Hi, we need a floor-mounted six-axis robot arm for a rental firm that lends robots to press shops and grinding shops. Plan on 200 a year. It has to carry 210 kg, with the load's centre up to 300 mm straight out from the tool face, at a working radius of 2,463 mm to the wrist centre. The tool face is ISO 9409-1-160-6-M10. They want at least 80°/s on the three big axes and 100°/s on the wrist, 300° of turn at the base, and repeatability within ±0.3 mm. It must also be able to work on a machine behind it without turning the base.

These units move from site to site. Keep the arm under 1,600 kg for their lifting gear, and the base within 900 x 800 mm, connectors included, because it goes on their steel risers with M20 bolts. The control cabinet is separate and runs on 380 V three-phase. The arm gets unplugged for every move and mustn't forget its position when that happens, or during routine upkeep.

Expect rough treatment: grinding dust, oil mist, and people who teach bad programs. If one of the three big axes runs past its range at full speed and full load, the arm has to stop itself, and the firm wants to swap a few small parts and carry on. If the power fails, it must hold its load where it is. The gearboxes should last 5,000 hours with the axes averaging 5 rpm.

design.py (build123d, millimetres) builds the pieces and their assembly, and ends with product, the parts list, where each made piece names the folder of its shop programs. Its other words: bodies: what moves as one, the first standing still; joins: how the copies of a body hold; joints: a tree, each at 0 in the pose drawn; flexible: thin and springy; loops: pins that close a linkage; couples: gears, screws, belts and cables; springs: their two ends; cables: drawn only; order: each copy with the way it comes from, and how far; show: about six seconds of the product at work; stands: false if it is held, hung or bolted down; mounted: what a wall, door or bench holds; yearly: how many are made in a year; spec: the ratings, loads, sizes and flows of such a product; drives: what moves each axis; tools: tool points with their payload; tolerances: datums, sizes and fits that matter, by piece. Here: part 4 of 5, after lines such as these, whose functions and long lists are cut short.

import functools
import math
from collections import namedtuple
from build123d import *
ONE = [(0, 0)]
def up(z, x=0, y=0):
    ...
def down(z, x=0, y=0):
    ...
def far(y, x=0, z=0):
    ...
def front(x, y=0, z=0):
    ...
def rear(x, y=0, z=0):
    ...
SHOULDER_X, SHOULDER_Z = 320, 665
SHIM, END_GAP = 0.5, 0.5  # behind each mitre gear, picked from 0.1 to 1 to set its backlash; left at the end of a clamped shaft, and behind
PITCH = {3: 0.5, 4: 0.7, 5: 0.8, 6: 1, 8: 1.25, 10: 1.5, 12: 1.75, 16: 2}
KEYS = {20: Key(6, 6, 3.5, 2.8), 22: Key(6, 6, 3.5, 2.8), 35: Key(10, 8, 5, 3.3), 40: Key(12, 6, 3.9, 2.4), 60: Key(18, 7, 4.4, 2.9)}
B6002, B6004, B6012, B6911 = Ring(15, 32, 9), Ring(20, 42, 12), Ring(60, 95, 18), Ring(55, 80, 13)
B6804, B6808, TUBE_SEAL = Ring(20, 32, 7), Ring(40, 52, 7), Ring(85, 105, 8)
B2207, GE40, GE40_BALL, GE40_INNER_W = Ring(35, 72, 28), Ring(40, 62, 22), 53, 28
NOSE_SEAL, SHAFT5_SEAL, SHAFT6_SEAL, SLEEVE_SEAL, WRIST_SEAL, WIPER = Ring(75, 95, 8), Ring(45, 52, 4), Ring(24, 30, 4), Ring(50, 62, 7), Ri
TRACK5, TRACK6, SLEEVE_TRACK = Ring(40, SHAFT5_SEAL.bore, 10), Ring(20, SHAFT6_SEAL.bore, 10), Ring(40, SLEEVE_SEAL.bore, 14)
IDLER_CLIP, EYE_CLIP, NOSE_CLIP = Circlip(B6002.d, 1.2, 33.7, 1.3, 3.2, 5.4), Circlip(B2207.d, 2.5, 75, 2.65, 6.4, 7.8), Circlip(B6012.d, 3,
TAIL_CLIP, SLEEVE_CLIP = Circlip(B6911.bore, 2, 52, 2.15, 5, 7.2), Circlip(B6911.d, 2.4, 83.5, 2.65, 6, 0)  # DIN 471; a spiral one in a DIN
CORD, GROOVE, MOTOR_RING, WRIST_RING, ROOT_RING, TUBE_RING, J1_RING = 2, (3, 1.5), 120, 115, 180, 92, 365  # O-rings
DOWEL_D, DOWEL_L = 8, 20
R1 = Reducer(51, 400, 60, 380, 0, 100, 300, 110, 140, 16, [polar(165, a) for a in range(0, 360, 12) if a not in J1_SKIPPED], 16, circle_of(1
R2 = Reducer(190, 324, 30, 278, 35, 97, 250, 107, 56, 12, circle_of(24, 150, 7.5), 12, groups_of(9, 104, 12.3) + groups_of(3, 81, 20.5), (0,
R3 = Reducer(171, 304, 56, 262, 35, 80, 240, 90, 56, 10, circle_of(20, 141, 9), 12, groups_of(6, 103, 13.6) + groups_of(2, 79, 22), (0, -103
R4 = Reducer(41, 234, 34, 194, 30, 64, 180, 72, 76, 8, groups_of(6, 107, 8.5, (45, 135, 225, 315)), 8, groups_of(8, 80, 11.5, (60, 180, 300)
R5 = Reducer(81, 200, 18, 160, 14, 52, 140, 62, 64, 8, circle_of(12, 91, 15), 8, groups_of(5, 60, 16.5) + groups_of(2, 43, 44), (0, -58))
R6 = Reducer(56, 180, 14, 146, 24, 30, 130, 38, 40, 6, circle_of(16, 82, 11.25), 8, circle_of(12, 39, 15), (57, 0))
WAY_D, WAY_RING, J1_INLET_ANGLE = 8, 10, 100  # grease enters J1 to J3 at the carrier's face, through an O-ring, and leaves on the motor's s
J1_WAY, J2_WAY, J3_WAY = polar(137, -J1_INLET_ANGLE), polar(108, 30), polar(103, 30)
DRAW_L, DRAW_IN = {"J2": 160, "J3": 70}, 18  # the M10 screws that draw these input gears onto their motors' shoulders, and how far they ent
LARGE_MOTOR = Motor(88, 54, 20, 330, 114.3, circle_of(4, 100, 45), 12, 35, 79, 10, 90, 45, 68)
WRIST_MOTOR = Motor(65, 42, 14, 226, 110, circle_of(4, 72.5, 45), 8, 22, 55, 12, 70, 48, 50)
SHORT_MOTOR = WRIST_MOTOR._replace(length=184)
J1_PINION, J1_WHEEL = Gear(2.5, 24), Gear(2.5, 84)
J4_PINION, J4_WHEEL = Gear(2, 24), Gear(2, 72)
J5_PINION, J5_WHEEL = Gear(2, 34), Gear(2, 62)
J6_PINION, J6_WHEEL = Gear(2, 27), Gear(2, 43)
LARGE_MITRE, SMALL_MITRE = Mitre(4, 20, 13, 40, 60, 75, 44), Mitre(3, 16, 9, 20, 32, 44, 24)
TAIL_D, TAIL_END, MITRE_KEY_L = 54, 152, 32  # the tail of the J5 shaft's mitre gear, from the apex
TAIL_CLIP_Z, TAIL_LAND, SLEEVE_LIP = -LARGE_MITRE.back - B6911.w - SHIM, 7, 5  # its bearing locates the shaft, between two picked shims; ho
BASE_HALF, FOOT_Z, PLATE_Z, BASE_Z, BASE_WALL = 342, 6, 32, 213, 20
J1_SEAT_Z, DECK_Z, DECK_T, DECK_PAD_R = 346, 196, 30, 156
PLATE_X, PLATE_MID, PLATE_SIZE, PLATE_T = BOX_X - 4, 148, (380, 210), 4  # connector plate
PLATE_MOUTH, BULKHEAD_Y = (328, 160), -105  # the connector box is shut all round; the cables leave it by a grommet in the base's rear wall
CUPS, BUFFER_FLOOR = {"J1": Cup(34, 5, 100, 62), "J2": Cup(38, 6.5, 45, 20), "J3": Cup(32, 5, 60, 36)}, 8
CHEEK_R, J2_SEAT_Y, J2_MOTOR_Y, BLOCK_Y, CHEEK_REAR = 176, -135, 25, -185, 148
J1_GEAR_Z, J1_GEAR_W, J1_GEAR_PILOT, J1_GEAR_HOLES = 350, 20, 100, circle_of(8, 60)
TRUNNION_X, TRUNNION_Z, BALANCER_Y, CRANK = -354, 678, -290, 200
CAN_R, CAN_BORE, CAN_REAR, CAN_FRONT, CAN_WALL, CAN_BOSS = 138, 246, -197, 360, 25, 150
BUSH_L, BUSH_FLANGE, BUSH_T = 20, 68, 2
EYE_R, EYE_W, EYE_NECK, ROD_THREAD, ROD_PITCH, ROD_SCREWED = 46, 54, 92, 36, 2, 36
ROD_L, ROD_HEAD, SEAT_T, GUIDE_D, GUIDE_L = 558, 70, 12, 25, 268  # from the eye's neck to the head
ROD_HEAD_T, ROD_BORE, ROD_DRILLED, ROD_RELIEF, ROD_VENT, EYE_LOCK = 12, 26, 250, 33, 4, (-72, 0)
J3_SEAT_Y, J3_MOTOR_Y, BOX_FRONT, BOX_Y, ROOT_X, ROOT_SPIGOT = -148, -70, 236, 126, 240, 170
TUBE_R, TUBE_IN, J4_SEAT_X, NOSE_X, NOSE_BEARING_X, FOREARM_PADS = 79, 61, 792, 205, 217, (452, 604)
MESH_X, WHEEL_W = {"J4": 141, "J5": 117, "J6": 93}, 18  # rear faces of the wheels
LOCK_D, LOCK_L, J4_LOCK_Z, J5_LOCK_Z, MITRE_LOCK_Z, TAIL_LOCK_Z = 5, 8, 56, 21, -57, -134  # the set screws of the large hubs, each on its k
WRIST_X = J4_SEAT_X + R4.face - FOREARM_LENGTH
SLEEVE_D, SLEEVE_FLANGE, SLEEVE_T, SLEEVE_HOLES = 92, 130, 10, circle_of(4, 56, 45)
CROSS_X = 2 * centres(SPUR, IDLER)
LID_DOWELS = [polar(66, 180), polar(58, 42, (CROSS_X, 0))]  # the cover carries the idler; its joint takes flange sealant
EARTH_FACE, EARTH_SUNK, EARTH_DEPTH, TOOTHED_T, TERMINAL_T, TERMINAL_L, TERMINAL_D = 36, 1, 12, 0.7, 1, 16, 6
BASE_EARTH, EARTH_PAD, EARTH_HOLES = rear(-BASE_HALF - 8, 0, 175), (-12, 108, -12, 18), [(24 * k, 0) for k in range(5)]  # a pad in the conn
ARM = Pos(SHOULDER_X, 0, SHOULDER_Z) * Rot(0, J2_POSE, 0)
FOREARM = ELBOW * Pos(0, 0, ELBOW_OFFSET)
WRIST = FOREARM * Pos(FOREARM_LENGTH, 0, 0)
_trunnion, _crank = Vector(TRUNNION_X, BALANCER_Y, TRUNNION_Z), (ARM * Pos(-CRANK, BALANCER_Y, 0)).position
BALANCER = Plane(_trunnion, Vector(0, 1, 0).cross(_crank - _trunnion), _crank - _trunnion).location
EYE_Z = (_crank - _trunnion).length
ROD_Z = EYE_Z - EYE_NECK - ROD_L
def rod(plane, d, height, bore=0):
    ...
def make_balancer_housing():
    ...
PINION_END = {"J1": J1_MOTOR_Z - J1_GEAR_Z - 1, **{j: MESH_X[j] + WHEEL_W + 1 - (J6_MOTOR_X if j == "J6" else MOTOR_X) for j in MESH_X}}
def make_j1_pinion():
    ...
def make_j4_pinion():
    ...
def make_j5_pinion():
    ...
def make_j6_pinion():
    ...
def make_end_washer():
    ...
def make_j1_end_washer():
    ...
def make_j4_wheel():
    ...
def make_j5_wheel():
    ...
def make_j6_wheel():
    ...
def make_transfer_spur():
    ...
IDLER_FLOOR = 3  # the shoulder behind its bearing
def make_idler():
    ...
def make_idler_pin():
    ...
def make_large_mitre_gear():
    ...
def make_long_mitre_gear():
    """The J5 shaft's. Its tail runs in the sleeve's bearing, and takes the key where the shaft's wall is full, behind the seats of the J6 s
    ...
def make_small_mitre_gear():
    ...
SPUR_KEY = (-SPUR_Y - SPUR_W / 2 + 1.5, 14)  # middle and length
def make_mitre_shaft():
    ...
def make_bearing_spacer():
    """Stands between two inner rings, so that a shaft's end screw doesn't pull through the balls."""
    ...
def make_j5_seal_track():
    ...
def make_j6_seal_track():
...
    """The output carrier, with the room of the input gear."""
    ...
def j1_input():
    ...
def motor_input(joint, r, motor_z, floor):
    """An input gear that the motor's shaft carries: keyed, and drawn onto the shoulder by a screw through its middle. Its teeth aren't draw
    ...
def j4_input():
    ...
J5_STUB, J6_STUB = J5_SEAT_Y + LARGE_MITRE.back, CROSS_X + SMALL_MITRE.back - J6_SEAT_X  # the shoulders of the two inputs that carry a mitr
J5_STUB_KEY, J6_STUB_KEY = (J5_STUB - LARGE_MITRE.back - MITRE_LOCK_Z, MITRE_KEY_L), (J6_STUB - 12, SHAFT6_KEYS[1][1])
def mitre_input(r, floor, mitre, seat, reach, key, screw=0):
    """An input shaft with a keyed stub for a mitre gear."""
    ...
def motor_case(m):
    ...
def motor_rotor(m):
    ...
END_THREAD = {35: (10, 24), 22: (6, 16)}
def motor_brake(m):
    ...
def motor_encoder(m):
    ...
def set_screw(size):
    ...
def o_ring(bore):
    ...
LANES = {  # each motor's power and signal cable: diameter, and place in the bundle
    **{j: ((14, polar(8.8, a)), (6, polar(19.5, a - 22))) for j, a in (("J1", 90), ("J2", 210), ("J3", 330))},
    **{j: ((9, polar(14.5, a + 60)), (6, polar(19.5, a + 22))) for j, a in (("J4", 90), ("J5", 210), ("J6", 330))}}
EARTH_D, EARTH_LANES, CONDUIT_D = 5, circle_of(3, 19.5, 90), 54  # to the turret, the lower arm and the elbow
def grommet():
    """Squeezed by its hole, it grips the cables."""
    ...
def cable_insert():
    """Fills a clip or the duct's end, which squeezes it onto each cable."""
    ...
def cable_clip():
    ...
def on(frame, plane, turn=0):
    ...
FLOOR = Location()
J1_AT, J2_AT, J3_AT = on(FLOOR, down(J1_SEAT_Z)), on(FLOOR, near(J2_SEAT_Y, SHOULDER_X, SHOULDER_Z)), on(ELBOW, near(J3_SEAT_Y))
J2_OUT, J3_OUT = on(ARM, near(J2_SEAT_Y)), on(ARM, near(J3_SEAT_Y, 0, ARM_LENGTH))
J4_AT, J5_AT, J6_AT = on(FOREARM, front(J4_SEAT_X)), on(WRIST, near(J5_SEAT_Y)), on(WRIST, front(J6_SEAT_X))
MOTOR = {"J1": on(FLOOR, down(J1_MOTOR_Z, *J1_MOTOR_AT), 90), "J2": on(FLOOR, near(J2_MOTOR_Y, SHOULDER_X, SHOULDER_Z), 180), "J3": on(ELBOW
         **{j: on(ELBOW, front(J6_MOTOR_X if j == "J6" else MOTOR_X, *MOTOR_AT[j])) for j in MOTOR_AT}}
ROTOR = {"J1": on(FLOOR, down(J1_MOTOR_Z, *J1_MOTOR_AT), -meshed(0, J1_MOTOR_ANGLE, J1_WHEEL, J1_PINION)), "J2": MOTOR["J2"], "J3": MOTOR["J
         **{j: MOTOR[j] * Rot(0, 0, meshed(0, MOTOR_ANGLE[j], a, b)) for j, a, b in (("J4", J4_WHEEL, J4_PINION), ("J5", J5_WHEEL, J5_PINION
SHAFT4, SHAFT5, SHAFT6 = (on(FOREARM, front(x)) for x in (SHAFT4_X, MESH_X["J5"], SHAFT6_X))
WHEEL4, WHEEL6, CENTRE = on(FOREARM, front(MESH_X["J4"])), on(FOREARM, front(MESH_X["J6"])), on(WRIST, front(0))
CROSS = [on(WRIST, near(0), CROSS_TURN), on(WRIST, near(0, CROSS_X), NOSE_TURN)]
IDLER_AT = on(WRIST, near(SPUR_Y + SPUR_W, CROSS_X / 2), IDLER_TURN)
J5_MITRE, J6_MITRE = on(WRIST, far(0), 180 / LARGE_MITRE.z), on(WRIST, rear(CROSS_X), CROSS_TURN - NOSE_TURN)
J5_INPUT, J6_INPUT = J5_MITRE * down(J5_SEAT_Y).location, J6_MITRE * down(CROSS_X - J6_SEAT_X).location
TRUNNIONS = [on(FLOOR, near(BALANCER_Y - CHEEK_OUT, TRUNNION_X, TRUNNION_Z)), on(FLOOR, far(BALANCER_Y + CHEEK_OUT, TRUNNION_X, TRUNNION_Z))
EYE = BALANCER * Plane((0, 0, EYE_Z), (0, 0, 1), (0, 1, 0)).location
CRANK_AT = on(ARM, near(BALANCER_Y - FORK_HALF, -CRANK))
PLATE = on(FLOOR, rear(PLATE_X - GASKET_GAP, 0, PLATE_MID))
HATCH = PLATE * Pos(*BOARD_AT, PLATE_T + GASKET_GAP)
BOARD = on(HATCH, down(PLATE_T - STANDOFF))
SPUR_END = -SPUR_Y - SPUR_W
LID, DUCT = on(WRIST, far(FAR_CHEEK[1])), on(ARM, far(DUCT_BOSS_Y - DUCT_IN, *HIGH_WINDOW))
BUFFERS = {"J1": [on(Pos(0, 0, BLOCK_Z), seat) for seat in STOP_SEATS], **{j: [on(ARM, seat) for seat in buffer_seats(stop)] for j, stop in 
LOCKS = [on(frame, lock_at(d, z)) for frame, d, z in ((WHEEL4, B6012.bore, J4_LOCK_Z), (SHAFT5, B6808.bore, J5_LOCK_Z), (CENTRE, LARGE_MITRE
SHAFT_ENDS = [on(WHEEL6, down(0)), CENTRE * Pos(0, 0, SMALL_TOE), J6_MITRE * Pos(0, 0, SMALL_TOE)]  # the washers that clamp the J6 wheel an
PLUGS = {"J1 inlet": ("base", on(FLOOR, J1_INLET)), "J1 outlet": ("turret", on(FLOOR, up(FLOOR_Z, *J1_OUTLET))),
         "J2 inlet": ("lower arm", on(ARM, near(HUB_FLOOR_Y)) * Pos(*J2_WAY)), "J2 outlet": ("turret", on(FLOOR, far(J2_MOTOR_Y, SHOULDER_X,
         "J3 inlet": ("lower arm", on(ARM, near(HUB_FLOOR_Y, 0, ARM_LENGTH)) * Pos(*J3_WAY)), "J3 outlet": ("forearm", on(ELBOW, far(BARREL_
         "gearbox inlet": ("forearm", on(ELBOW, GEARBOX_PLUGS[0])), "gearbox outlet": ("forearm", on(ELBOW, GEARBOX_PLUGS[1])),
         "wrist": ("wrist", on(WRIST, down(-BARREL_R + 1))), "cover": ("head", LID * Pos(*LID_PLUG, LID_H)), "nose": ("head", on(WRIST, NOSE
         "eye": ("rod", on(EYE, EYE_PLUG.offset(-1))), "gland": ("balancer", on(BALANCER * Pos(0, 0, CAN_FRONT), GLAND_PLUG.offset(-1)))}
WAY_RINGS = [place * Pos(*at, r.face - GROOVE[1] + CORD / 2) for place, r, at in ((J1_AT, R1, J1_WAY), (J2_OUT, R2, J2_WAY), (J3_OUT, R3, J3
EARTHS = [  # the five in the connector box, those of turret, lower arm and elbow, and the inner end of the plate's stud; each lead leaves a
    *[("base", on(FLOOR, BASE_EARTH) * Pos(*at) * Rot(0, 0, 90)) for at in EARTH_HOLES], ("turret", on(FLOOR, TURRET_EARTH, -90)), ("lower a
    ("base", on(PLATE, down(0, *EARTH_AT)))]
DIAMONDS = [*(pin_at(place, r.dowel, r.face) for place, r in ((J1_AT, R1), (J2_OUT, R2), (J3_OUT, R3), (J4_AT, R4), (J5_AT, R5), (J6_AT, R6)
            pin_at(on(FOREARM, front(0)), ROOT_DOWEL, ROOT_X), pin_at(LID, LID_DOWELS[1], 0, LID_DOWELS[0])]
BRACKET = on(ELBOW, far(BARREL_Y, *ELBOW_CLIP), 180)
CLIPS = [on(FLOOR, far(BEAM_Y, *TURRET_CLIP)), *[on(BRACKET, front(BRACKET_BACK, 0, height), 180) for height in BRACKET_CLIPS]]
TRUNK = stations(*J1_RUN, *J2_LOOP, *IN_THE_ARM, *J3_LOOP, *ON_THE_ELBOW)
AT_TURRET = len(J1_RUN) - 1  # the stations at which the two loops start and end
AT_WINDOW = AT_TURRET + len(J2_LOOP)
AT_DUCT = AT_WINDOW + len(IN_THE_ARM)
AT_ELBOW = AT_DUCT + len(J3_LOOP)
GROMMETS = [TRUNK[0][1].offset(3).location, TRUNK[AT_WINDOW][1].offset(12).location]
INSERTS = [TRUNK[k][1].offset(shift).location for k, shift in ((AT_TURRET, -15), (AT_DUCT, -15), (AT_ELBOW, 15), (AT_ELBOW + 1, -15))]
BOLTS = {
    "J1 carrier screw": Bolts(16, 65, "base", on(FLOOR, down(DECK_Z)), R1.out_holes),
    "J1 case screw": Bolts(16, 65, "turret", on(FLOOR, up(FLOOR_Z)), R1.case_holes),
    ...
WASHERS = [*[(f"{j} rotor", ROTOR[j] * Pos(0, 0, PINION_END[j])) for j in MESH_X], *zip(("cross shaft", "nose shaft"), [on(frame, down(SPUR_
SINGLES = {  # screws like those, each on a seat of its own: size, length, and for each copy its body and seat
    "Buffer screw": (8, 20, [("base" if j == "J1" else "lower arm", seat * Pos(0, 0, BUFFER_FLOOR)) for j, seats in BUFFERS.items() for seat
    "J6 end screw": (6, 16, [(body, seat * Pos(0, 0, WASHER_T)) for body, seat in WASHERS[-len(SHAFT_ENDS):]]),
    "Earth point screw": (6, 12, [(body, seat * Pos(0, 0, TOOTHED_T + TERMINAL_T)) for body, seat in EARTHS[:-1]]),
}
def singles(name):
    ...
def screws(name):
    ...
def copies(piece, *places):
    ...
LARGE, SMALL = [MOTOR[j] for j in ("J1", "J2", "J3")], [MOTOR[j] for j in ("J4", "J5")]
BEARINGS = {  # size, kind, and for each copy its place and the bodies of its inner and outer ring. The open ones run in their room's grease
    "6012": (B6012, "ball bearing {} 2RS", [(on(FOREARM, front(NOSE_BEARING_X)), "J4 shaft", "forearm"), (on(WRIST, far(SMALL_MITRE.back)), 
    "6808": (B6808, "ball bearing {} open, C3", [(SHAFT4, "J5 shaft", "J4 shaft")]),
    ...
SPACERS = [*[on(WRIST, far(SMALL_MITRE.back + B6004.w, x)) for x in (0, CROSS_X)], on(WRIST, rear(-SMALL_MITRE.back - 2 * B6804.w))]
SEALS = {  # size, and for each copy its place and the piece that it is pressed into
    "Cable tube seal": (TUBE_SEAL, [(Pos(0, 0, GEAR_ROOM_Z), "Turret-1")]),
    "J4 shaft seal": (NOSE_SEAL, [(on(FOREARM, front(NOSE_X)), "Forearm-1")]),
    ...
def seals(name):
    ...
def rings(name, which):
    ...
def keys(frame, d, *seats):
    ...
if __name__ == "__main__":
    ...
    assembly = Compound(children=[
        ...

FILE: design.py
        *copies(ring_terminal(), *[seat * Pos(0, 0, TOOTHED_T) for _, seat in EARTHS]),  # Earth terminal
        PLATE * Pos(*EARTH_AT, PLATE_T + TOOTHED_T) * hexagon(10, 5.2, 6),  # Earth nut-1
        *copies(rod(Plane.XY, 4.2, STANDOFF, 3), *[on(HATCH, down(PLATE_T, *p)) for p in BOARD_HOLES]),  # Standoff
        BOARD * make_battery_board(),  # Battery board-1
        J1_AT * case_of(R1, blind=30),  # J1 reducer case-1
        J1_AT * carrier_of(R1, 12, 60, 92, inlet=J1_WAY),  # J1 reducer carrier-1
        J1_AT * j1_input(),  # J1 reducer input-1
        J2_AT * case_of(R2),  # J2 reducer case-1
        J2_OUT * carrier_of(R2, -R2.back, 80, bearings=False, inlet=J2_WAY),  # J2 reducer carrier-1
        J2_AT * Rot(0, 0, 180) * motor_input("J2", R2, J2_SEAT_Y - J2_MOTOR_Y, 80),  # J2 reducer input-1
        J3_AT * case_of(R3, sunk=12),  # J3 reducer case-1
        J3_OUT * carrier_of(R3, -R3.back, 66, bearings=False, inlet=J3_WAY),  # J3 reducer carrier-1
        J3_AT * Rot(0, 0, 180) * motor_input("J3", R3, J3_SEAT_Y - J3_MOTOR_Y, 66),  # J3 reducer input-1
        J4_AT * case_of(R4),  # J4 reducer case-1
        J4_AT * carrier_of(R4, -R4.back, 30, R4.bore - 4, [(SLEEVE_HOLES, 6)]),  # J4 reducer carrier-1
        J4_AT * j4_input(),  # J4 reducer input-1
        J5_AT * case_of(R5),  # J5 reducer case-1
        J5_AT * carrier_of(R5, -R5.back, 38),  # J5 reducer carrier-1
        J5_INPUT * mitre_input(R5, 38, LARGE_MITRE, J5_STUB, 38, J5_STUB_KEY),  # J5 reducer input-1
        J6_AT * case_of(R6),  # J6 reducer case-1
        J6_AT * carrier_of(R6, -R6.back, 20),  # J6 reducer carrier-1
        J6_INPUT * mitre_input(R6, 20, SMALL_MITRE, J6_STUB, SMALL_STUB, J6_STUB_KEY, 6),  # J6 reducer input-1
        *copies(motor_case(LARGE_MOTOR), *LARGE),  # Main motor stator
        *copies(motor_rotor(LARGE_MOTOR), ROTOR["J1"], ROTOR["J2"], ROTOR["J3"]),  # Main motor rotor
        *copies(motor_brake(LARGE_MOTOR), *LARGE),  # Main motor brake
        *copies(motor_encoder(LARGE_MOTOR), *LARGE),  # Main motor encoder
        *copies(motor_case(WRIST_MOTOR), *SMALL),  # Wrist motor stator
        *copies(motor_rotor(WRIST_MOTOR), ROTOR["J4"], ROTOR["J5"]),  # Wrist motor rotor
        *copies(motor_brake(WRIST_MOTOR), *SMALL),  # Wrist motor brake
        *copies(motor_encoder(WRIST_MOTOR), *SMALL),  # Wrist motor encoder
        MOTOR["J6"] * motor_case(SHORT_MOTOR),  # Flange motor stator-1
        ROTOR["J6"] * motor_rotor(SHORT_MOTOR),  # Flange motor rotor-1
        MOTOR["J6"] * motor_brake(SHORT_MOTOR),  # Flange motor brake-1
        MOTOR["J6"] * motor_encoder(SHORT_MOTOR),  # Flange motor encoder-1
        ROTOR["J1"] * make_j1_pinion(),  # J1 pinion-1
        ROTOR["J4"] * make_j4_pinion(),  # J4 pinion-1
        ROTOR["J5"] * make_j5_pinion(),  # J5 pinion-1
        ROTOR["J6"] * make_j6_pinion(),  # J6 pinion-1
        ROTOR["J1"] * Pos(0, 0, PINION_END["J1"]) * make_j1_end_washer(),  # J1 end washer-1
        *copies(make_end_washer(), *[place for _, place in WASHERS]),  # End washer
        WHEEL4 * make_j4_wheel(),  # J4 wheel-1
        SHAFT5 * make_j5_wheel(),  # J5 wheel-1
        WHEEL6 * make_j6_wheel(),  # J6 wheel-1
        SHAFT4 * make_j4_shaft(),  # J4 shaft-1
        SHAFT5 * make_j5_shaft(),  # J5 shaft-1
        SHAFT6 * make_j6_shaft(),  # J6 shaft-1
        on(SHAFT4, down(B6808.w + TRACK5.w)) * make_j5_seal_track(),  # J5 seal track-1
        *copies(make_j6_seal_track(), on(SHAFT5, down(B6804.w + SHIM + TRACK6.w)), CENTRE * Pos(0, 0, -SMALL_MITRE.back - STACK - TRACK6.w)),  # J6 seal track
        CENTRE * Pos(0, 0, -TAIL_END - SLEEVE_TRACK.w) * make_sleeve_seal_track(),  # Sleeve seal track-1
        *keys(SHAFT4, B6012.bore, SHAFT4_KEYS[0]),  # J4 wheel key
        *keys(SHAFT4, B6012.bore, SHAFT4_KEYS[1]),  # J4 reducer key
        *keys(SHAFT5, B6808.bore, SHAFT5_KEYS[0]),  # J5 wheel key
        *(keys(SHAFT5, B6808.bore, SHAFT5_KEYS[1]) + keys(J5_INPUT, B6808.bore, J5_STUB_KEY)),  # J5 mitre key
        *(keys(SHAFT6, B6804.bore, *SHAFT6_KEYS) + keys(J6_INPUT, B6804.bore, J6_STUB_KEY)),  # J6 shaft key
        *[key for frame in CROSS for key in keys(frame, B6004.bore, SPUR_KEY)],  # Spur key
        on(WRIST, front(WRIST_X)) * make_bearing_sleeve(),  # Bearing sleeve-1
        CENTRE * make_long_mitre_gear(),  # Long mitre gear-1
        J5_MITRE * make_large_mitre_gear(),  # Large mitre gear-1
        *copies(make_small_mitre_gear(), CENTRE, J6_MITRE),  # Small mitre gear
        *copies(make_mitre_shaft(), *CROSS),  # Mitre shaft
        *copies(shim(LARGE_MITRE, B6911.bore), CENTRE, CENTRE * Pos(0, 0, TAIL_CLIP_Z + LARGE_MITRE.back)),  # Tail shim
        on(CENTRE, down(TAIL_CLIP_Z)) * shaft_circlip(TAIL_CLIP),  # Tail circlip-1
        on(CENTRE, up(-LARGE_MITRE.back)) * spiral_circlip(SLEEVE_CLIP),  # Sleeve circlip-1
        on(FOREARM, rear(NOSE_BEARING_X)) * circlip(NOSE_CLIP),  # J4 circlip-1
        J5_MITRE * shim(LARGE_MITRE),  # Large shim-1
        *copies(shim(SMALL_MITRE), CENTRE, J6_MITRE, *CROSS, SHAFT5 * Pos(0, 0, B6804.w + SMALL_MITRE.back)),  # Small shim
        *copies(set_screw(LOCK_D), *LOCKS),  # Hub set screw
        *copies(make_bearing_spacer(), *SPACERS),  # Bearing spacer

        *copies(make_transfer_spur(), *[frame * Pos(0, 0, SPUR_END) for frame in CROSS]),  # Transfer spur
        IDLER_AT * make_idler(),  # Idler-1
        IDLER_AT * Pos(0, 0, IDLER_FLOOR + B6002.w) * make_idler_pin(),  # Idler pin-1
        IDLER_AT * Pos(0, 0, IDLER_FLOOR + B6002.w) * circlip(IDLER_CLIP),  # Idler circlip-1
        *copies(make_cross_cartridge(), on(WRIST, far(0)), on(WRIST, far(0, CROSS_X))),  # Cross cartridge
        LID * make_gear_cover(),  # Gear cover-1
        *rings("6012", inner_ring),  # Bearing 6012 inner ring
        *rings("6012", outer_ring),  # Bearing 6012 outer ring
        *rings("6808", inner_ring),  # Bearing 6808 inner ring
        *rings("6808", outer_ring),  # Bearing 6808 outer ring
        *rings("6911", inner_ring),  # Bearing 6911 inner ring
        *rings("6911", outer_ring),  # Bearing 6911 outer ring
        *rings("6804", inner_ring),  # Bearing 6804 inner ring
        *rings("6804", outer_ring),  # Bearing 6804 outer ring
        *rings("6004", inner_ring),  # Bearing 6004 inner ring
        *rings("6004", outer_ring),  # Bearing 6004 outer ring
        *rings("6002", inner_ring),  # Bearing 6002 inner ring
        *rings("6002", outer_ring),  # Bearing 6002 outer ring
        *rings("GE40", ball_ring),  # Bearing GE40 inner ring
        *rings("GE40", socket_ring),  # Bearing GE40 outer ring
        *rings("2207", inner_ring),  # Bearing 2207 inner ring
        *rings("2207", outer_ring),  # Bearing 2207 outer ring
        *seals("J4 shaft seal"),  # J4 shaft seal
        *seals("J5 shaft seal"),  # J5 shaft seal
        *seals("J6 shaft seal"),  # J6 shaft seal
        *seals("Sleeve seal"),  # Sleeve seal
        *seals("Wrist seal"),  # Wrist seal
        *seals("Rod wiper"),  # Rod wiper
        BALANCER * make_balancer_housing(),  # Balancer housing-1
        BALANCER * Pos(0, 0, CAN_REAR) * make_balancer_cover(),  # Balancer cover-1
        BALANCER * Pos(0, 0, CAN_REAR - 12) * make_guide_bar(),  # Guide bar-1
        BALANCER * Pos(0, 0, CAN_FRONT) * make_rod_gland(),  # Rod gland-1
        BALANCER * Pos(0, 0, ROD_Z) * make_pull_rod(),  # Pull rod-1
        BALANCER * Pos(0, 0, ROD_Z) * make_spring_seat(),  # Spring seat-1
        BALANCER * Pos(0, 0, ROD_Z - ROD_HEAD_T) * make_guide_bush(),  # Guide bush-1
        BALANCER * Pos(0, 0, ROD_Z + SEAT_T) * make_outer_spring(),  # Outer spring-1
        BALANCER * Pos(0, 0, ROD_Z + SEAT_T + SEAT_STEP) * make_middle_spring(),  # Middle spring-1
        BALANCER * Pos(0, 0, ROD_Z + SEAT_T + 2 * SEAT_STEP) * make_inner_spring(),  # Inner spring-1
        EYE * make_rod_eye(),  # Rod eye-1
        EYE * Pos(*EYE_LOCK, ROD_THREAD / 2 + LOCK_L) * set_screw(8),  # Eye set screw-1
        EYE * Pos(0, 0, B2207.w / 2) * circlip(EYE_CLIP),  # Eye circlip-1
        on(BALANCER, down(CAN_FRONT - CAN_WALL + BUSH_T)) * make_flanged_bush(),  # Flanged bush-1
        *copies(make_trunnion_pin(), *TRUNNIONS),  # Trunnion pin
        *copies(make_trunnion_cap(), *TRUNNIONS),  # Trunnion cap
        CRANK_AT * make_crank_pin(),  # Crank pin-1
        EYE * Pos(0, 0, B2207.w / 2) * make_crank_spacer(),  # Crank spacer-1
        CRANK_AT * make_crank_cap(),  # Crank cap-1
        LID * Pos(*LID_DOWELS[0], -DOWEL_L / 2) * rod(Plane.XY, DOWEL_D, DOWEL_L),  # Dowel-1
        *copies(diamond_pin(), *DIAMONDS),  # Diamond pin
        *copies(o_ring(MOTOR_RING), *[on(place, down(GROOVE[1] - CORD / 2)) for place in LARGE]),  # Motor O-ring
        *copies(o_ring(WRIST_RING), *[on(MOTOR[j], down(GROOVE[1] - CORD / 2)) for j in MESH_X]),  # Wrist O-ring
        Pos(0, 0, J1_SEAT_Z + GROOVE[1] - CORD / 2) * o_ring(J1_RING),  # J1 O-ring-1
        on(FOREARM, front(ROOT_X - GROOVE[1] + CORD / 2)) * o_ring(ROOT_RING),  # Root O-ring-1
        Pos(0, 0, DECK_Z + GROOVE[1] - CORD / 2) * o_ring(TUBE_RING),  # Tube O-ring-1
        *copies(o_ring(WAY_RING), *WAY_RINGS),  # Inlet O-ring
        *copies(grommet(), *GROMMETS),  # Cable grommet
        BRACKET * make_cable_bracket(),  # Cable bracket-1
        *copies(cable_clip(), *CLIPS),  # Cable clip
        *copies(cable_insert(), *INSERTS),  # Cable insert
        *screws("J1 carrier screw"),  # J1 carrier screw
        *screws("J1 case screw"),  # J1 case screw
        *screws("Cable tube screw"),  # Cable tube screw
        *screws("Centre gear screw"),  # Centre gear screw
        *screws("J1 dog screw"),  # J1 dog screw
        *screws("J1 stop screw"),  # J1 stop screw
        *screws("Plate screw"),  # Plate screw
        *screws("Socket screw"),  # Socket screw
        *screws("Hatch screw"),  # Hatch screw
        *screws("Board screw"),  # Board screw
        *screws("Earth screw"),  # Earth screw
        *screws("J2 case screw"),  # J2 case screw
        *screws("J2 carrier screw"),  # J2 carrier screw
        *screws("J3 case screw"),  # J3 case screw
        *screws("J3 carrier screw"),  # J3 carrier screw
        *screws("Root screw"),  # Root screw
        *screws("J4 case screw"),  # J4 case screw
        *screws("J4 carrier screw"),  # J4 carrier screw
        *screws("Sleeve screw"),  # Sleeve screw
        *screws("J5 case screw"),  # J5 case screw
        *screws("J5 carrier screw"),  # J5 carrier screw
        *screws("Rim screw"),  # Rim screw
        *screws("Cartridge screw"),  # Cartridge screw
        *screws("Gear cover screw"),  # Gear cover screw
        *screws("Idler screw"),  # Idler screw
        *screws("J6 case screw"),  # J6 case screw
        *screws("J6 carrier screw"),  # J6 carrier screw
        *screws("Balancer cover screw"),  # Balancer cover screw
        *screws("Guide screw"),  # Guide screw
        *screws("Gland screw"),  # Gland screw
        *screws("Near pin screw"),  # Near pin screw
        *screws("Far pin screw"),  # Far pin screw
        *screws("Crank pin screw"),  # Crank pin screw
        *screws("Turret clip screw"),  # Turret clip screw
        *screws("Bracket screw"),  # Bracket screw
        *screws("Elbow clip screw"),  # Elbow clip screw
        *screws("J1 pinion screw"),  # J1 pinion screw
        *screws("J2 draw screw"),  # J2 draw screw
        *screws("J3 draw screw"),  # J3 draw screw
        *screws("Cross shaft screw"),  # Cross shaft screw
        *screws("Nose shaft screw"),  # Nose shaft screw
        *screws("J4 pinion screw"),  # J4 pinion screw
        *screws("J5 pinion screw"),  # J5 pinion screw
        *screws("J6 pinion screw"),  # J6 pinion screw
        *screws("J1 motor screw"),  # J1 motor screw
        *screws("J2 motor screw"),  # J2 motor screw
        *screws("J3 motor screw"),  # J3 motor screw
        *screws("J4 motor screw"),  # J4 motor screw
        *screws("J5 motor screw"),  # J5 motor screw
        *screws("J6 motor screw"),  # J6 motor screw
        *singles("Buffer screw"),  # Buffer screw
        *singles("J6 end screw"),  # J6 end screw
        *singles("Earth point screw"),  # Earth point screw
    ])


# ======== The product ========
ORANGE, BLACK, STEEL, BLACKENED = "#d4702f paint", "black paint", "steel", "blackened steel"
IRON, C45, ALLOY, CASE, BRONZE = "ductile iron", "steel C45", "alloy steel 42CrMo4", "case-hardening steel 16MnCr5", "phosphor bronze"
MADE = {
    ("cast iron", BLACK): ["Base"],
    (IRON, ORANGE): ["Turret", "Lower arm", "Elbow housing", "Forearm", "Wrist body", "Wrist head", "Side disc", "Balancer housing", "Balancer cover"],
    (C45, ORANGE): ["Rod eye"],
    ("aluminium 6061-T6", ORANGE): ["Gear cover"],
    (C45, BLACKENED): ["Tool flange", "Cable tube", "Rod gland", "Pull rod", "Spring seat", "End washer", "J1 end washer", "Port cap", "Crank spacer"],
    (C45, STEEL): ["Bearing sleeve", "Cross cartridge", "Idler pin", "Bearing spacer"],
    (ALLOY, STEEL): ["J4 shaft", "J5 shaft", "J6 shaft", "Trunnion pin", "Crank pin", "Guide bar"],
    (ALLOY, BLACKENED): ["J1 dog", "J1 stop"],
    (CASE, STEEL): ["J1 centre gear", "J1 pinion", "J4 pinion", "J5 pinion", "J6 pinion", "J4 wheel", "J5 wheel", "J6 wheel", "Transfer spur", "Idler", "Long mitre gear", "Large mitre gear", "Small mitre gear", "Mitre shaft",
                    "J5 seal track", "J6 seal track", "Sleeve seal track"],
    (BRONZE, "bronze"): ["Flanged bush", "Guide bush"],
    ("acetal (POM)", "black plastic"): ["Trunnion cap", "Crank cap"],
    ("spring steel", BLACKENED): ["Outer spring", "Middle spring", "Inner spring"],
    ("mild steel S235", BLACK): ["Connector plate", "Battery hatch", "Cable bracket"],
    ("mild steel S235", BLACKENED): ["Long stop buffer", "Heavy stop buffer", "Stop buffer", "Cable duct"],
    ("foam", "black rubber"): ["Plate gasket", "Hatch gasket"],
    ("FR4", "green"): ["Battery board"],
}


def each(name, count):
    return [f"{name}-{k + 1}" for k in range(count)]


def bolts(name):
    return each(name, len(BOLTS[name].spots))


def xyz(frame, *point):
    return [round(v, 4) for v in (frame * Pos(*point)).position]


def way(frame, *direction):
    return [round(v, 6) for v in (frame * Pos(*direction)).position - frame.position]


def threads(plane, spots, size, depth):
    return [{"male": False, "d": size, "pitch": PITCH[size], "from": xyz(plane.location, *p, 0), "to": xyz(plane.location, *p, -depth)} for p in spots]


BEARS = {  # each reducer's N m: rated, for 6000 h at 15 rpm; at start and stop; and tilting, on its main bearings
    "J1": (3150, 7850, 20600), "J2": (4900, 12250, 11000), "J3": (3700, 9250, 7050), "J4": (1300, 3250, 3900), "J5": (1300, 3250, 3900), "J6": (700, 1750, 1650)}
MEAN_RPM = 5  # of an axis over a handling cycle; a reducer's life goes with turns times torque to the power 10/3
LASTING = (15 / MEAN_RPM) ** 0.3


def reducer(joint, r, kind, grams, case=(), carrier=(), gear=()):
    shaft_end = "input gear for the motor's shaft, drilled for its draw screw" if joint in DRAW_L else "input shaft in two bearings of its own"
    name = "{} cycloidal reducer {}:1, {} N m at 15 rpm, {} N m at start and stop, {} N m tilting, with main bearings, lip seal, O-rings and {}".format(kind, r.ratio, *BEARS[joint], shaft_end)
    unit = {"bought": name, "material": "steel", "finish": BLACKENED}
    outputs = threads(up(r.face), r.out_holes, r.out_screw, 2 * r.out_screw + 3)
    return {f"{joint} reducer {part}": {**unit, "grams": g, "threads": [*tapped_holes]} for part, g, tapped_holes in zip(("case", "carrier", "input"), grams, (case, [*outputs, *carrier], gear))}


def servo(name, m, rating, grams):
    unit = {"bought": f"AC servo motor {rating}, 3000 rpm at most, 1.65 N m/A, 380 V, with shaft seal, 24 V spring brake, absolute encoder and thermal protector (PTC)", "material": "steel"}
    return {f"{name} motor {part}": {**unit, "finish": finish, "grams": g, "threads": threads(up(m.reach), ONE, *END_THREAD[m.shaft]) if part == "rotor" else []}
            for part, finish, g in zip(("stator", "rotor", "brake", "encoder"), (BLACK, STEEL, STEEL, "black plastic"), grams)}


def bearing_rings():
    return {f"Bearing {name} {ring} ring-{k + 1}": place[1 + n] for name, (_, _, places) in BEARINGS.items() for k, place in enumerate(places) for n, ring in enumerate(("inner", "outer"))}


def bearing(name, k=1):
    return [f"Bearing {name} inner ring-{k}", f"Bearing {name} outer ring-{k}"]


UNIT = {"J1": "Main motor {}-1", "J2": "Main motor {}-2", "J3": "Main motor {}-3", "J4": "Wrist motor {}-1", "J5": "Wrist motor {}-2", "J6": "Flange motor {}-1"}


def motor(joint, *parts):
    return [UNIT[joint].format(part) for part in parts or ("stator", "brake", "encoder")]


def gearing(joint):
    return [f"{joint} reducer {part}-1" for part in ("case", "carrier", "input")]


BODIES = {
    "base": ["Base-1", "J1 reducer carrier-1"],
    "turret": ["Turret-1", "J1 reducer case-1", "Cable tube seal-1", "J1 dog-1", *each("Dog dowel", 2), "Port cap-1", "J2 reducer case-1", *motor("J1"), *motor("J2"), *each("Trunnion pin", 2), *each("Trunnion cap", 2),
               *each("Motor O-ring", 2), "J1 O-ring-1", "Cable clip-1", "Cable insert-1"],
    "lower arm": ["Lower arm-1", "J2 reducer carrier-1", "J3 reducer carrier-1", *each("Heavy stop buffer", 2), *each("Stop buffer", 2), "Crank pin-1", "Crank spacer-1", "Crank cap-1", "Diamond pin-2", "Diamond pin-3",
                  "Inlet O-ring-2", "Inlet O-ring-3", "Cable grommet-2", "Cable duct-1", "Cable insert-2"],
    "forearm": ["Elbow housing-1", "Forearm-1", "J3 reducer case-1", "J4 reducer case-1", *motor("J3"), *motor("J4"), *motor("J5"), *motor("J6"),
                "Motor O-ring-3", *each("Wrist O-ring", 3), "Root O-ring-1", "J4 circlip-1", "J4 shaft seal-1", "Diamond pin-7", "Cable bracket-1", "Cable clip-2", "Cable clip-3", "Cable insert-3", "Cable insert-4"],
    "wrist": ["Wrist body-1", "J4 reducer carrier-1", "Bearing sleeve-1", "Sleeve circlip-1", "J5 reducer case-1", "Sleeve seal-1", "Wrist seal-1", "Diamond pin-4"],
    "head": ["Wrist head-1", "Side disc-1", "J5 reducer carrier-1", "J6 reducer case-1", *each("Cross cartridge", 2), "Gear cover-1", "Idler pin-1", "Diamond pin-5", "Dowel-1", "Diamond pin-8"],
    "flange": ["Tool flange-1", "J6 reducer carrier-1", "Diamond pin-6"],
    "balancer": ["Balancer housing-1", "Balancer cover-1", "Guide bar-1", "Rod gland-1", "Rod wiper-1", "Flanged bush-1", "Outer spring-1", "Middle spring-1", "Inner spring-1"],
    "rod": ["Pull rod-1", "Spring seat-1", "Guide bush-1", "Rod eye-1", "Eye set screw-1", "Eye circlip-1"],
    "J1 input": ["J1 reducer input-1", "J1 centre gear-1"],
    "J1 rotor": [*motor("J1", "rotor"), "J1 pinion-1", "J1 end washer-1"],
    **{f"{j} rotor": [*motor(j, "rotor"), f"{j} reducer input-1"] for j in ("J2", "J3")},
    **{f"{j} rotor": [*motor(j, "rotor"), f"{j} pinion-1"] for j in MESH_X},
    "J4 shaft": ["J4 shaft-1", "J4 wheel-1", "J4 wheel key-1", "Hub set screw-1", "J4 reducer key-1", "J4 reducer input-1", "J5 shaft seal-1"],
    "J5 shaft": ["J5 shaft-1", "J5 wheel-1", "J5 wheel key-1", "Hub set screw-2", "J5 mitre key-1", *each("Tail shim", 2), "Tail circlip-1", "Long mitre gear-1", "Hub set screw-3", *each("J6 shaft seal", 2), "J5 seal track-1", "Sleeve seal track-1"],
    "J6 shaft": ["J6 shaft-1", "J6 wheel-1", *each("J6 shaft key", 2), *each("J6 seal track", 2), "Bearing spacer-3", "Small shim-1", "Small shim-5", "Small mitre gear-1"],
    "J5 input": ["J5 reducer input-1", "J5 mitre key-2", "Large shim-1", "Large mitre gear-1", "Hub set screw-4"],
    "cross shaft": ["Mitre shaft-1", "Small shim-3", "Bearing spacer-1", "Transfer spur-1", "Spur key-1"],
    "idler": ["Idler-1", "Idler circlip-1"],
    "nose shaft": ["Mitre shaft-2", "Small shim-4", "Bearing spacer-2", "Transfer spur-2", "Spur key-2"],
    "J6 input": ["J6 reducer input-1", "J6 shaft key-3", "Small shim-2", "Small mitre gear-2"],
}
for _copy, _body in [*bearing_rings().items(), *[(c, b.body) for name, b in BOLTS.items() for c in bolts(name)]]:
    BODIES[_body].append(_copy)
for _name, _places in {"Grease plug": PLUGS.values(), "End washer": WASHERS, "Earth washer": EARTHS, "Earth terminal": EARTHS, **{name: seats for name, (_, _, seats) in SINGLES.items()}}.items():
    for _copy, (_body, _) in zip(each(_name, len(_places)), _places):
        BODIES[_body].append(_copy)

ALONG, ACROSS, UPRIGHT, PULL = way(FOREARM, 1, 0, 0), [0, 1, 0], [0, 0, 1], way(BALANCER, 0, 0, 1)
AXES = {"J1": ("base", "turret", FLOOR * Pos(0, 0, J1_SEAT_Z - 50), UPRIGHT), "J2": ("turret", "lower arm", J2_AT * Pos(0, 0, 30), ACROSS), "J3": ("lower arm", "forearm", J3_AT * Pos(0, 0, 20), ACROSS),
        "J4": ("forearm", "wrist", J4_AT * Pos(0, 0, 17), ALONG), "J5": ("wrist", "head", WRIST, ACROSS), "J6": ("head", "flange", J6_AT * Pos(0, 0, 5), ALONG)}
SPINDLES = [("J1 input", "turret", J1_AT, UPRIGHT), ("J1 rotor", "turret", MOTOR["J1"], UPRIGHT), ("J2 rotor", "turret", MOTOR["J2"], ACROSS), ("J3 rotor", "forearm", MOTOR["J3"], ACROSS),
            *[(f"{j} rotor", "forearm", MOTOR[j], ALONG) for j in MESH_X], ("J4 shaft", "forearm", SHAFT4, ALONG), ("J5 shaft", "forearm", SHAFT5, ALONG), ("J6 shaft", "forearm", SHAFT6, ALONG),
            ("J5 input", "wrist", J5_AT, ACROSS), ("cross shaft", "head", CROSS[0], ACROSS), ("idler", "head", IDLER_AT, ACROSS), ("nose shaft", "head", CROSS[1], ACROSS), ("J6 input", "head", J6_AT, ALONG)]
RATIO = {"J1": R1.ratio * J1_WHEEL.z / J1_PINION.z, "J2": R2.ratio, "J3": R3.ratio, "J4": R4.ratio * J4_WHEEL.z / J4_PINION.z, "J5": R5.ratio * J5_WHEEL.z / J5_PINION.z, "J6": R6.ratio * J6_WHEEL.z / J6_PINION.z}
RATINGS = {"J1": (38, 0.8, 98), "J2": (38, 0.8, 92), "J3": (38, 0.8, 104), "J4": (14, 0.78, 144), "J5": (14, 0.75, 118), "J6": (10.5, 0.73, 200)}  # motor N m, efficiency, degrees a second


def put(names, direction=None, travel=0):
    names = [names] if isinstance(names, str) else list(names)
    return {"put": names, **({"from": direction, "travel": travel} if direction else {})}


def back(direction):
    return [-v for v in direction]


def screw_in(name):
    return put(bolts(name), way(BOLTS[name].seat, 0, 0, 1), BOLTS[name].length + 5)


def group(name, steps, direction, travel):
    return [{"group": name, "steps": steps}, put("@" + name, direction, travel)]


def screw_round(name):
    """Screws round a tube, one by one, each brought in from the side."""
    seat, length = BOLTS[name].seat, BOLTS[name].length
    return [{"put": [copy], "path": [way(seat, 0, 0, length + 5), way(seat, x, y, 0)]} for copy, (x, y) in zip(bolts(name), BOLTS[name].spots)]


def plugs_in(*names):
    return [put(f"Grease plug-{list(PLUGS).index(name) + 1}", way(PLUGS[name][1], 0, 0, 1), 12) for name in names]


def singles_in(name, k, sunk=0):
    _, length, seats = SINGLES[name]
    return put(f"{name}-{k}", way(seats[k - 1][1], 0, 0, 1), length + sunk)


def buffers_on(joint, name):
    before = 2 * list(BUFFERS).index(joint)
    return [step for k, seat in enumerate(BUFFERS[joint], 1) for step in (put(f"{name}-{k}", way(seat, 0, 0, 1), 10), singles_in("Buffer screw", before + k, CUPS[joint].length))]


def earths_on(*numbers):
    """The washer, terminal and screw of each of these earth points."""
    return [step for k in numbers for step in (*[put(f"Earth {part}-{k}", way(EARTHS[k - 1][1], 0, 0, 1), 10) for part in ("washer", "terminal")],
                                               singles_in("Earth point screw", k) if k < len(EARTHS) else screw_in("Earth screw"))]


def clamp_end(k):
    """The washer and screw on an end of the J6 train's shafts."""
    return [put(f"End washer-{len(WASHERS) - len(SHAFT_ENDS) + k}", way(SHAFT_ENDS[k - 1], 0, 0, 1), 10), singles_in("J6 end screw", k)]


def lock_in(k, travel=14):
    return put(f"Hub set screw-{k}", way(LOCKS[k - 1], 0, 0, 1), travel)


def clip_on(k, insert):
    return group(f"clip {k}", [put(f"Cable clip-{k}"), put(f"Cable insert-{insert}", way(INSERTS[insert - 1], 0, 0, 1), 25)], way(CLIPS[k - 1], 0, 0, 1), 30)


def pin_in(k):
    return put(f"Diamond pin-{k}", way(DIAMONDS[k - 1], 0, 0, 1), 15)


def motor_on(joint, travel, washer=None):
    out, unit = way(MOTOR[joint], 0, 0, 1), motor(joint, "stator", "rotor", "brake", "encoder")
    gear = [put(f"{joint} pinion-1", out, 80), put(washer, out, 10), screw_in(f"{joint} pinion screw")] if washer else [put(f"{joint} reducer input-1", out, 80), screw_in(f"{joint} draw screw")]
    fitted = group(f"{joint} motor", [put(unit), *gear], back(out), travel)
    ring = f"Wrist O-ring-{int(joint[1]) - 3}" if joint in MESH_X else f"Motor O-ring-{joint[1]}"
    return [put(ring, back(out), travel), *fitted, screw_in(f"{joint} motor screw")]


def cross_unit(k):
    steps = [put(f"Cross cartridge-{k}"), put(bearing("6004", 2 * k - 1), back(ACROSS), 20), put(f"Bearing spacer-{k}", ACROSS, 60), put(bearing("6004", 2 * k), ACROSS, 20),
             put(f"Small shim-{k + 2}", back(ACROSS), 10), put(f"Mitre shaft-{k}", back(ACROSS), 95), put(f"Spur key-{k}", way(CROSS[k - 1], 1, 0, 0), 10)]
    return group(f"cartridge {k}", steps, ACROSS, 100)


SIDEWAYS = way(SHAFT4, 1, 0, 0)
ORDER = [
    put("Base-1"), *group("J1 reducer", [put(gearing("J1")), pin_in(1), put("Inlet O-ring-1", back(UPRIGHT), 10)], UPRIGHT, 120), screw_in("J1 carrier screw"),
    put("Tube O-ring-1", back(UPRIGHT), 200), put("Cable tube-1", back(UPRIGHT), 400), screw_in("Cable tube screw"),
    put("J1 centre gear-1", UPRIGHT, 50), screw_in("Centre gear screw"),
    *group("J1 stop", [put("J1 stop-1"), *buffers_on("J1", "Long stop buffer")], UPRIGHT, 60), put("J1 stop washer-1", UPRIGHT, 10), screw_in("J1 stop screw"),
    *group("turret", [put("Turret-1"), put("J1 dog-1", back(UPRIGHT), 40), screw_in("J1 dog screw"), put(each("Dog dowel", 2), back(UPRIGHT), 80),
                      put("Port cap-1", back(ACROSS), 30), put("Cable tube seal-1", back(UPRIGHT), 50), put("J1 O-ring-1", back(UPRIGHT), 20)], UPRIGHT, 100),
    screw_in("J1 case screw"), *plugs_in("J1 inlet", "J1 outlet"), *clip_on(1, 1), screw_in("Turret clip screw"), *motor_on("J1", 130, "J1 end washer-1"),
    *group("J2 reducer", [put(gearing("J2")[:2]), pin_in(2)], back(ACROSS), 220), screw_in("J2 case screw"), put("Inlet O-ring-2", back(ACROSS), 10), *motor_on("J2", 260), *plugs_in("J2 outlet"), *earths_on(6),
    *group("arm", [put("Lower arm-1"), *buffers_on("J2", "Heavy stop buffer"), *buffers_on("J3", "Stop buffer"), *plugs_in("J2 inlet", "J3 inlet"), *earths_on(7),
                   put("Cable grommet-2", ACROSS, 30), put("Cable duct-1", ACROSS, 50), put("Cable insert-2", ACROSS, 30)], back(ACROSS), 150), screw_in("J2 carrier screw"),
    {"group": "rod", "steps": [put("Pull rod-1"), put("Guide bush-1", back(PULL), 30), put("Spring seat-1", PULL, 620)]},
    {"group": "gland", "steps": [put("Rod gland-1"), put("Flanged bush-1", back(PULL), 30), put("Rod wiper-1", PULL, 15), *plugs_in("gland")]},
    {"group": "eye", "steps": [put("Rod eye-1"), put(bearing("2207"), ACROSS, 45), put("Eye circlip-1", ACROSS, 20), put("Crank spacer-1", ACROSS, 20), *plugs_in("eye")]},
    {"group": "cover", "steps": [put("Balancer cover-1"), put("Guide bar-1", PULL, 30), screw_in("Guide screw")]},
    *group("balancer", [  # built in a guarded press; a split spacer behind the eye holds the springs until the pins are in, or out again; these tools aren't listed
        put("Balancer housing-1"), put(bearing("GE40", 1), back(ACROSS), 30), put(bearing("GE40", 2), ACROSS, 30), put("@gland", PULL, 40), screw_in("Gland screw"),
        put(["Outer spring-1", "Middle spring-1", "Inner spring-1"], back(PULL), 560), put("@rod", back(PULL), 700), put("@eye", PULL, 50), put("Eye set screw-1", ACROSS, 15), put("@cover", back(PULL), 300), screw_in("Balancer cover screw")], back(PULL), 700),
    put("Trunnion pin-1", back(ACROSS), 60), screw_in("Near pin screw"), put("Trunnion pin-2", ACROSS, 60), screw_in("Far pin screw"), put("Trunnion cap-1", back(ACROSS), 20), put("Trunnion cap-2", ACROSS, 20),
    put("Crank pin-1", back(ACROSS), 200), screw_in("Crank pin screw"), put("Crank cap-1", back(ACROSS), 70),
    *group("elbow", [put("Elbow housing-1"), *group("J3 reducer", [put(gearing("J3")[:2]), pin_in(3)], back(ACROSS), 140), screw_in("J3 case screw"), put("Inlet O-ring-3", back(ACROSS), 10),
                     *plugs_in("J3 outlet", "gearbox inlet", "gearbox outlet"), *earths_on(8)], ACROSS, 90), screw_in("J3 carrier screw"),
    put("Cable bracket-1", ACROSS, 30), screw_in("Bracket screw"), *clip_on(2, 3), *clip_on(3, 4), screw_in("Elbow clip screw"), *motor_on("J3", 220), pin_in(7), put("Root O-ring-1", ALONG, 20),
    *group("forearm", [
        put("Forearm-1"), put(bearing("6012"), back(ALONG), 40), put("J4 circlip-1", back(ALONG), 20), put("J4 shaft seal-1", back(ALONG), 20),
        *group("J4 shaft", [put("J4 shaft-1"), put("J4 reducer key-1", SIDEWAYS, 10)], ALONG, 680),
        {"put": ["J4 wheel key-1"], "path": [[4.5 * v for v in SIDEWAYS], [-55 * v for v in ALONG]]}, put("J4 wheel-1", back(ALONG), 80), lock_in(1),
        *group("J4 reducer", [put(gearing("J4")), pin_in(4)], ALONG, 70), screw_in("J4 case screw"),
        # Each inner shaft goes in with its front track; then comes its rear track, and its seal last, back first and over a thin sleeve on the keyseat
        *group("J5 shaft", [put("J5 shaft-1"), put("Sleeve seal track-1", ALONG, 125)], ALONG, 780), put("J5 seal track-1", back(ALONG), 70), put("J5 shaft seal-1", back(ALONG), 70), put(bearing("6808"), back(ALONG), 60),
        put("J5 wheel key-1", SIDEWAYS, 10), put("J5 wheel-1", back(ALONG), 50), lock_in(2),
        *group("J6 shaft", [put("J6 shaft-1"), put("J6 seal track-2", ALONG, 100)], ALONG, 980), put("J6 seal track-1", back(ALONG), 45), put("J6 shaft seal-1", back(ALONG), 45), put("Small shim-5", back(ALONG), 35), put(bearing("6804", 1), back(ALONG), 35),
        put("J6 shaft key-1", SIDEWAYS, 10), put("J6 wheel-1", back(ALONG), 40), *clamp_end(1)], ALONG, 180), *screw_round("Root screw"),
    *motor_on("J6", 100, "End washer-3"), *motor_on("J4", 130, "End washer-1"), *motor_on("J5", 110, "End washer-2"),
    put("J6 shaft seal-2", ALONG, 100), put(bearing("6804", 4), ALONG, 95), put("Bearing spacer-3", ALONG, 90), put(bearing("6804", 3), ALONG, 45), put(bearing("6804", 2), ALONG, 40),
    {"group": "long mitre gear", "steps": [put("Long mitre gear-1"), put("Tail shim-1", back(ALONG), 85), put(bearing("6911"), back(ALONG), 85), put("Tail shim-2", back(ALONG), 70), put("Tail circlip-1", back(ALONG), 70)]},
    put("J5 mitre key-1", SIDEWAYS, 10),  # the sleeve's circlip is wound past the teeth, and on into its groove
    *group("sleeve", [put("Bearing sleeve-1"), put("Sleeve seal-1", ALONG, 95), put("@long mitre gear", ALONG, 90), put("Sleeve circlip-1", ALONG, 50)], ALONG, 220), screw_in("Sleeve screw"), lock_in(3, 30), put("Small shim-1", ALONG, 35),
    {"put": ["J6 shaft key-2"], "path": [[5 * v for v in SIDEWAYS], [40 * v for v in ALONG]]}, put("Small mitre gear-1", ALONG, 40), *clamp_end(2),
    put("Wrist body-1", ALONG, 230), *screw_round("J4 carrier screw"), *plugs_in("wrist"), put(bearing("6012", 2), ACROSS, 40), put("Wrist seal-1", ACROSS, 20), put("Wrist head-1", ALONG, 260),
    *cross_unit(1),  # the bearing's inner ring is backed through the J5 reducer's seat while this goes in
    *group("J5 reducer", [put(gearing("J5")), put("Large shim-1", ACROSS, 50), {"put": ["J5 mitre key-2"], "path": [way(J5_INPUT, 4.5, 0, 0), [40 * v for v in ACROSS]]}, put("Large mitre gear-1", ACROSS, 50), lock_in(4), pin_in(5)], back(ACROSS), 130), screw_in("J5 case screw"),
    *cross_unit(2), screw_in("Cartridge screw"), put("Side disc-1", back(ACROSS), 30), screw_in("J5 carrier screw"), screw_in("Rim screw"),
    put(each("Transfer spur", 2), ACROSS, 30), put(["End washer-4", "End washer-5"], ACROSS, 10), screw_in("Cross shaft screw"), screw_in("Nose shaft screw"),
    {"group": "idler", "steps": [put("Idler-1"), put(bearing("6002"), back(ACROSS), 20), put("Idler circlip-1", back(ACROSS), 10), put("Idler pin-1", back(ACROSS), 40)]},
    put("Dowel-1", ACROSS, 15), pin_in(8), *group("gear cover", [put("Gear cover-1"), put("@idler", back(ACROSS), 50), screw_in("Idler screw"), *plugs_in("cover")], ACROSS, 50), screw_in("Gear cover screw"), *plugs_in("nose"),
    *group("J6 reducer", [put(gearing("J6")), put("Small shim-2", back(ALONG), 30), put("J6 shaft key-3", way(J6_INPUT, 1, 0, 0), 10), put("Small mitre gear-2", back(ALONG), 30), *clamp_end(3), pin_in(6)], ALONG, 80),
    screw_in("J6 case screw"), put("Tool flange-1", ALONG, 20), screw_in("J6 carrier screw"),
    put("Cable grommet-1", [-1, 0, 0], 130), *earths_on(1, 2, 3, 4, 5), put("Plate gasket-1", [-1, 0, 0], 20),
    *group("connector plate", [
        put("Connector plate-1"), put(["Power socket-1", "Signal socket-1"], [-1, 0, 0], 30),
        screw_in("Socket screw"), *earths_on(9), put("Earth washer-10", [-1, 0, 0], 25), put("Earth nut-1", [-1, 0, 0], 25)], [-1, 0, 0], 60), screw_in("Plate screw"), put("Hatch gasket-1", [-1, 0, 0], 20),
    *group("hatch", [put("Battery hatch-1"), put(each("Standoff", 4), [-1, 0, 0], 20), put("Battery board-1", [1, 0, 0], 20), screw_in("Board screw")], [-1, 0, 0], 50), screw_in("Hatch screw"),
]


def via(body, frame, point, direction):
    return [body, xyz(frame, *point), way(frame, *Vector(direction).normalized())]


def along_trunk(lane, count):
    return [via(body, plane.location, (*lane, 0), (0, 0, 1)) for body, plane in TRUNK[:count]]

def motor_cable(joint, signal):
    """From the base's socket along the trunk, and on to the motor's socket; signal: 0 for the power cable, 1 for the encoder's."""
    (d, lane), m, side = LANES[joint][signal], {"J4": WRIST_MOTOR, "J5": WRIST_MOTOR, "J6": SHORT_MOTOR}.get(joint, LARGE_MOTOR), 1 - 2 * signal
    body, count = ("turret", AT_TURRET + 1) if joint in ("J1", "J2") else ("forearm", len(TRUNK))
    x, y, z = m.socket, side * 0.24 * m.half, -m.length - 16
    branch = {"J1": [((x + 100, y - 40, z + 30), (-0.2, 0.4, -1)), ((x + 48, y - 8, z - 50), (-1, 0.3, 0))],
              "J2": [((x + 124, y - 45, 10), (-0.1, 0, -1)), ((x + 100, y, z), (0, 0, -1)), ((x + 50, y, z - 50), (-1, 0, 0))],
              "J3": [((x + 104, y - 15, z + 20), (0, 0.3, -1)), ((x + 52, y, z - 52), (-1, 0, 0))],
              "J4": [((x + 205, y - 140, z - 2 + 14 * signal), (0, 1, 0)), ((x + 95, y - 62, z - 42 + 12 * signal), (-1, 0.1, 0)), ((x + 30, y - 14, z - 38), (-1, 0.8, 0.2))],
              "J5": [((x + 85, y - 120, z - 6), (0, 1, 0)), ((x + 34, y - 12, z - 36), (-1, 0.6, 0))],
              "J6": [((x + 76, y - 44, z - 24), (0, 1, -0.2)), ((x + 36, y - 3, z - 37), (-1, 0.3, 0))]}[joint]
    through = [via("base", PLATE, (SOCKETS_AT[signal][0], 16 * (int(joint[1]) - 3.5), PLATE_T - 14), (0, 0, -1)), *along_trunk(lane, count),
               *[via(body, MOTOR[joint], *step) for step in branch], via(body, MOTOR[joint], (x, y, z), (0, 0, 1))]
    return {"d": d, "finish": "black rubber", "through": through}


def terminal(k, leaving):
    body, seat = EARTHS[k - 1]
    return via(body, seat, (TERMINAL_L, 0, TOOTHED_T + TERMINAL_D / 2), (leaving, 0, 0))


def earth_lead(*through):
    return {"d": EARTH_D, "finish": "green plastic", "through": list(through)}


def link_earth(k, count, *branch):
    """From a point of its own in the connector box, along so many stations of the trunk, to the point of a moving link."""
    (y, z), bow = EARTH_LANES[k], -BASE_HALF - 48 - 6 * k
    in_the_box = [via("base", FLOOR, point, (0, -1, 0)) for point in ((bow, EARTH_HOLES[k + 2][0] - 40, 122), (bow, BULKHEAD_Y + y + 42, PLATE_MID + z))]
    return earth_lead(terminal(k + 3, 1), *in_the_box, *along_trunk(EARTH_LANES[k], count), *branch, terminal(k + 6, -1))


CABLES = [*[motor_cable(joint, signal) for joint in LANES for signal in (0, 1)],
          earth_lead(via("base", PLATE, (SOCKETS_AT[0][0], 51, PLATE_T - 14), (0, 0, -1)), via("base", PLATE, (-70, 56, -48), (1, 0, 0)), terminal(1, -1)),  # from the cabinet to the base
          earth_lead(terminal(9, 1), via("base", PLATE, (34, 54, -42), (0, 0, -1)), terminal(2, -1)),  # to the plate
          link_earth(0, AT_TURRET + 1, via("turret", FLOOR, (112, -35, 700), (0.2, 1, 0.4)), via("turret", FLOOR, (160, 50, 730), (1, 0.3, 0))),
          link_earth(1, AT_WINDOW, via("lower arm", ARM, (122, -140, 385), (0.3, -0.8, -0.5))),
          link_earth(2, len(TRUNK) - 1),
          {"d": 4, "finish": "red plastic", "through": [via("base", BOARD, (*BOARD_OUTLET, BOARD_T + 7), (0, 0, 1)), via("base", PLATE, (0, -44, -50), (-1, 0, 0)), via("base", PLATE, (SOCKETS_AT[1][0], -51, PLATE_T - 14), (0, 0, 1))]},  # encoder backup
          *[{"d": CONDUIT_D, "finish": "black plastic", "through": along_trunk((0, 0), last + 1)[first:]} for first, last in ((AT_TURRET, AT_WINDOW), (AT_DUCT, AT_ELBOW))]]  # corrugated conduit round the two open loops

# The wheels and mitre gears have a light fit on their keyed journals: warmed to 90 C they slide on, and a screw holds each. Their hubs close the tubes' seats by 0.01, which the thin bearings' C3 clearance takes
PRESSED = [*[(f"{name}-{k + 1}", seat) for name, (_, places) in SEALS.items() for k, (_, seat) in enumerate(places)], ("Port cap-1", "Turret-1"),
           ("Trunnion cap-1", "Trunnion pin-1"), ("Trunnion cap-2", "Trunnion pin-2"), ("Crank cap-1", "Crank pin-1"),
           *zip(bearing("GE40", 1), ("Trunnion pin-1", "Balancer housing-1")), *zip(bearing("GE40", 2), ("Trunnion pin-2", "Balancer housing-1")), *zip(bearing("2207"), ("Crank pin-1", "Rod eye-1")),
           ("Flanged bush-1", "Rod gland-1"), *[(s, "J1 dog-1") for s in each("Dog dowel", 2)],
           ("J5 seal track-1", "J5 shaft-1"), ("Sleeve seal track-1", "J5 shaft-1"), *[(s, "J6 shaft-1") for s in each("J6 seal track", 2)],
           ("Guide bush-1", "Pull rod-1"), ("Spring seat-1", "Pull rod-1"), *[(s, "Battery hatch-1") for s in each("Standoff", 4)],
           ("J4 wheel-1", "J4 shaft-1"), ("J5 wheel-1", "J5 shaft-1"), ("J6 wheel-1", "J6 shaft-1"), ("Long mitre gear-1", "J5 shaft-1"), ("Small mitre gear-1", "J6 shaft-1"),
           ("Large mitre gear-1", "J5 reducer input-1"), ("Small mitre gear-2", "J6 reducer input-1"),
           *zip(bearing("6012"), ("J4 shaft-1", "Forearm-1")), *zip(bearing("6808"), ("J5 shaft-1", "J4 shaft-1")), *zip(bearing("6911"), ("Long mitre gear-1", "Bearing sleeve-1")),
           *[(bearing("6804", k + 1)[0], "J6 shaft-1") for k in range(4)], *[(bearing("6804", k + 1)[1], "J5 shaft-1") for k in range(3)],
           (bearing("6012", 2)[0], "Cross cartridge-1"), *zip(bearing("6002"), ("Idler pin-1", "Idler-1")),
           *[(bearing("6004", k + 1)[1], f"Cross cartridge-{k // 2 + 1}") for k in range(4)], *zip(each("Cable grommet", 2), ("Base-1", "Lower arm-1")), ("Cable insert-2", "Cable duct-1"),
           ("Dowel-1", "Wrist head-1"), *zip(each("Diamond pin", len(DIAMONDS)), [*(f"{j} reducer carrier-1" for j in AXES), "Elbow housing-1", "Wrist head-1"])]


def stroke(angle):
    """How far the rod is drawn out at this angle of J2."""
    return ((Pos(SHOULDER_X, 0, SHOULDER_Z) * Rot(0, angle, 0) * Pos(-CRANK, BALANCER_Y, 0)).position - _trunnion).length - EYE_Z


def mesh(follows, drive, ratio, *between, **more):
    return {"follows": follows, "drive": drive, "ratio": ratio, "between": list(between), **more}


product = {
    "name": "Six-axis industrial robot arm, 210 kg",
    "yearly": 200,
    "pieces": {
        **{name: {"folder": name.lower().replace(" ", "_"), "material": material, "finish": finish} for (material, finish), names in MADE.items() for name in names},
        **{name: {"bought": f"ISO4762 M{b.size}x{b.length}", "finish": BLACKENED} for name, b in BOLTS.items()},
        **{name: {"bought": f"ISO4762 M{size}x{length}", "finish": BLACKENED} for name, (size, length, _) in SINGLES.items()},
        **{f"Bearing {name} {ring} ring": {"bought": f"{kind.format(name)}, {size.bore} x {size.d} x {size.w}", "material": "steel", "finish": STEEL}
           for name, (size, kind, _) in BEARINGS.items() for ring in ("inner", "outer")},
        **reducer("J1", R1, "hollow", (39000, 45000, 5000), case=threads(down(0), R1.case_holes, R1.case_screw, 30), gear=threads(down(J1_SEAT_Z - J1_GEAR_Z), J1_GEAR_HOLES, 6, 15)),
        **reducer("J2", R2, "solid", (16000, 41000, 3000)), **reducer("J3", R3, "solid", (15000, 29000, 2000)),
        **reducer("J4", R4, "hollow, closed and filled", (6000, 12000, 800), carrier=threads(up(R4.face), SLEEVE_HOLES, 6, 15)),
        **reducer("J5", R5, "solid", (3800, 7000, 1000)), **reducer("J6", R6, "solid", (2200, 5200, 400), gear=threads(down(J6_STUB - SMALL_STUB), ONE, 6, 15)),
        **servo("Main", LARGE_MOTOR, "6 kW, 38 N m at 1500 rpm, 23 A", (20000, 8500, 3500, 600)), **servo("Wrist", WRIST_MOTOR, "2.9 kW, 14 N m at 2000 rpm, 8.5 A", (7500, 3000, 1300, 400)),
        **servo("Flange", SHORT_MOTOR, "2.2 kW, 10.5 N m at 2000 rpm, 6.4 A", (5500, 2000, 1000, 400)),
        **{name: {"bought": f"parallel key DIN 6885 {KEYS[d].w} x {KEYS[d].h} x {length}", "material": "steel", "finish": STEEL} for name, d, length in (
            ("J4 wheel key", 60, SHAFT4_KEYS[0][1]), ("J4 reducer key", 60, SHAFT4_KEYS[1][1]), ("J5 wheel key", 40, SHAFT5_KEYS[0][1]), ("J5 mitre key", 40, MITRE_KEY_L), ("J6 shaft key", 20, SHAFT6_KEYS[0][1]), ("Spur key", 20, SPUR_KEY[1]))},
        **{name: {"bought": "{} {} x {} x {}".format("rod wiper" if ring is WIPER else "radial lip seal", *ring), "material": "rubber NBR", "finish": "black rubber"} for name, (ring, _) in SEALS.items()},
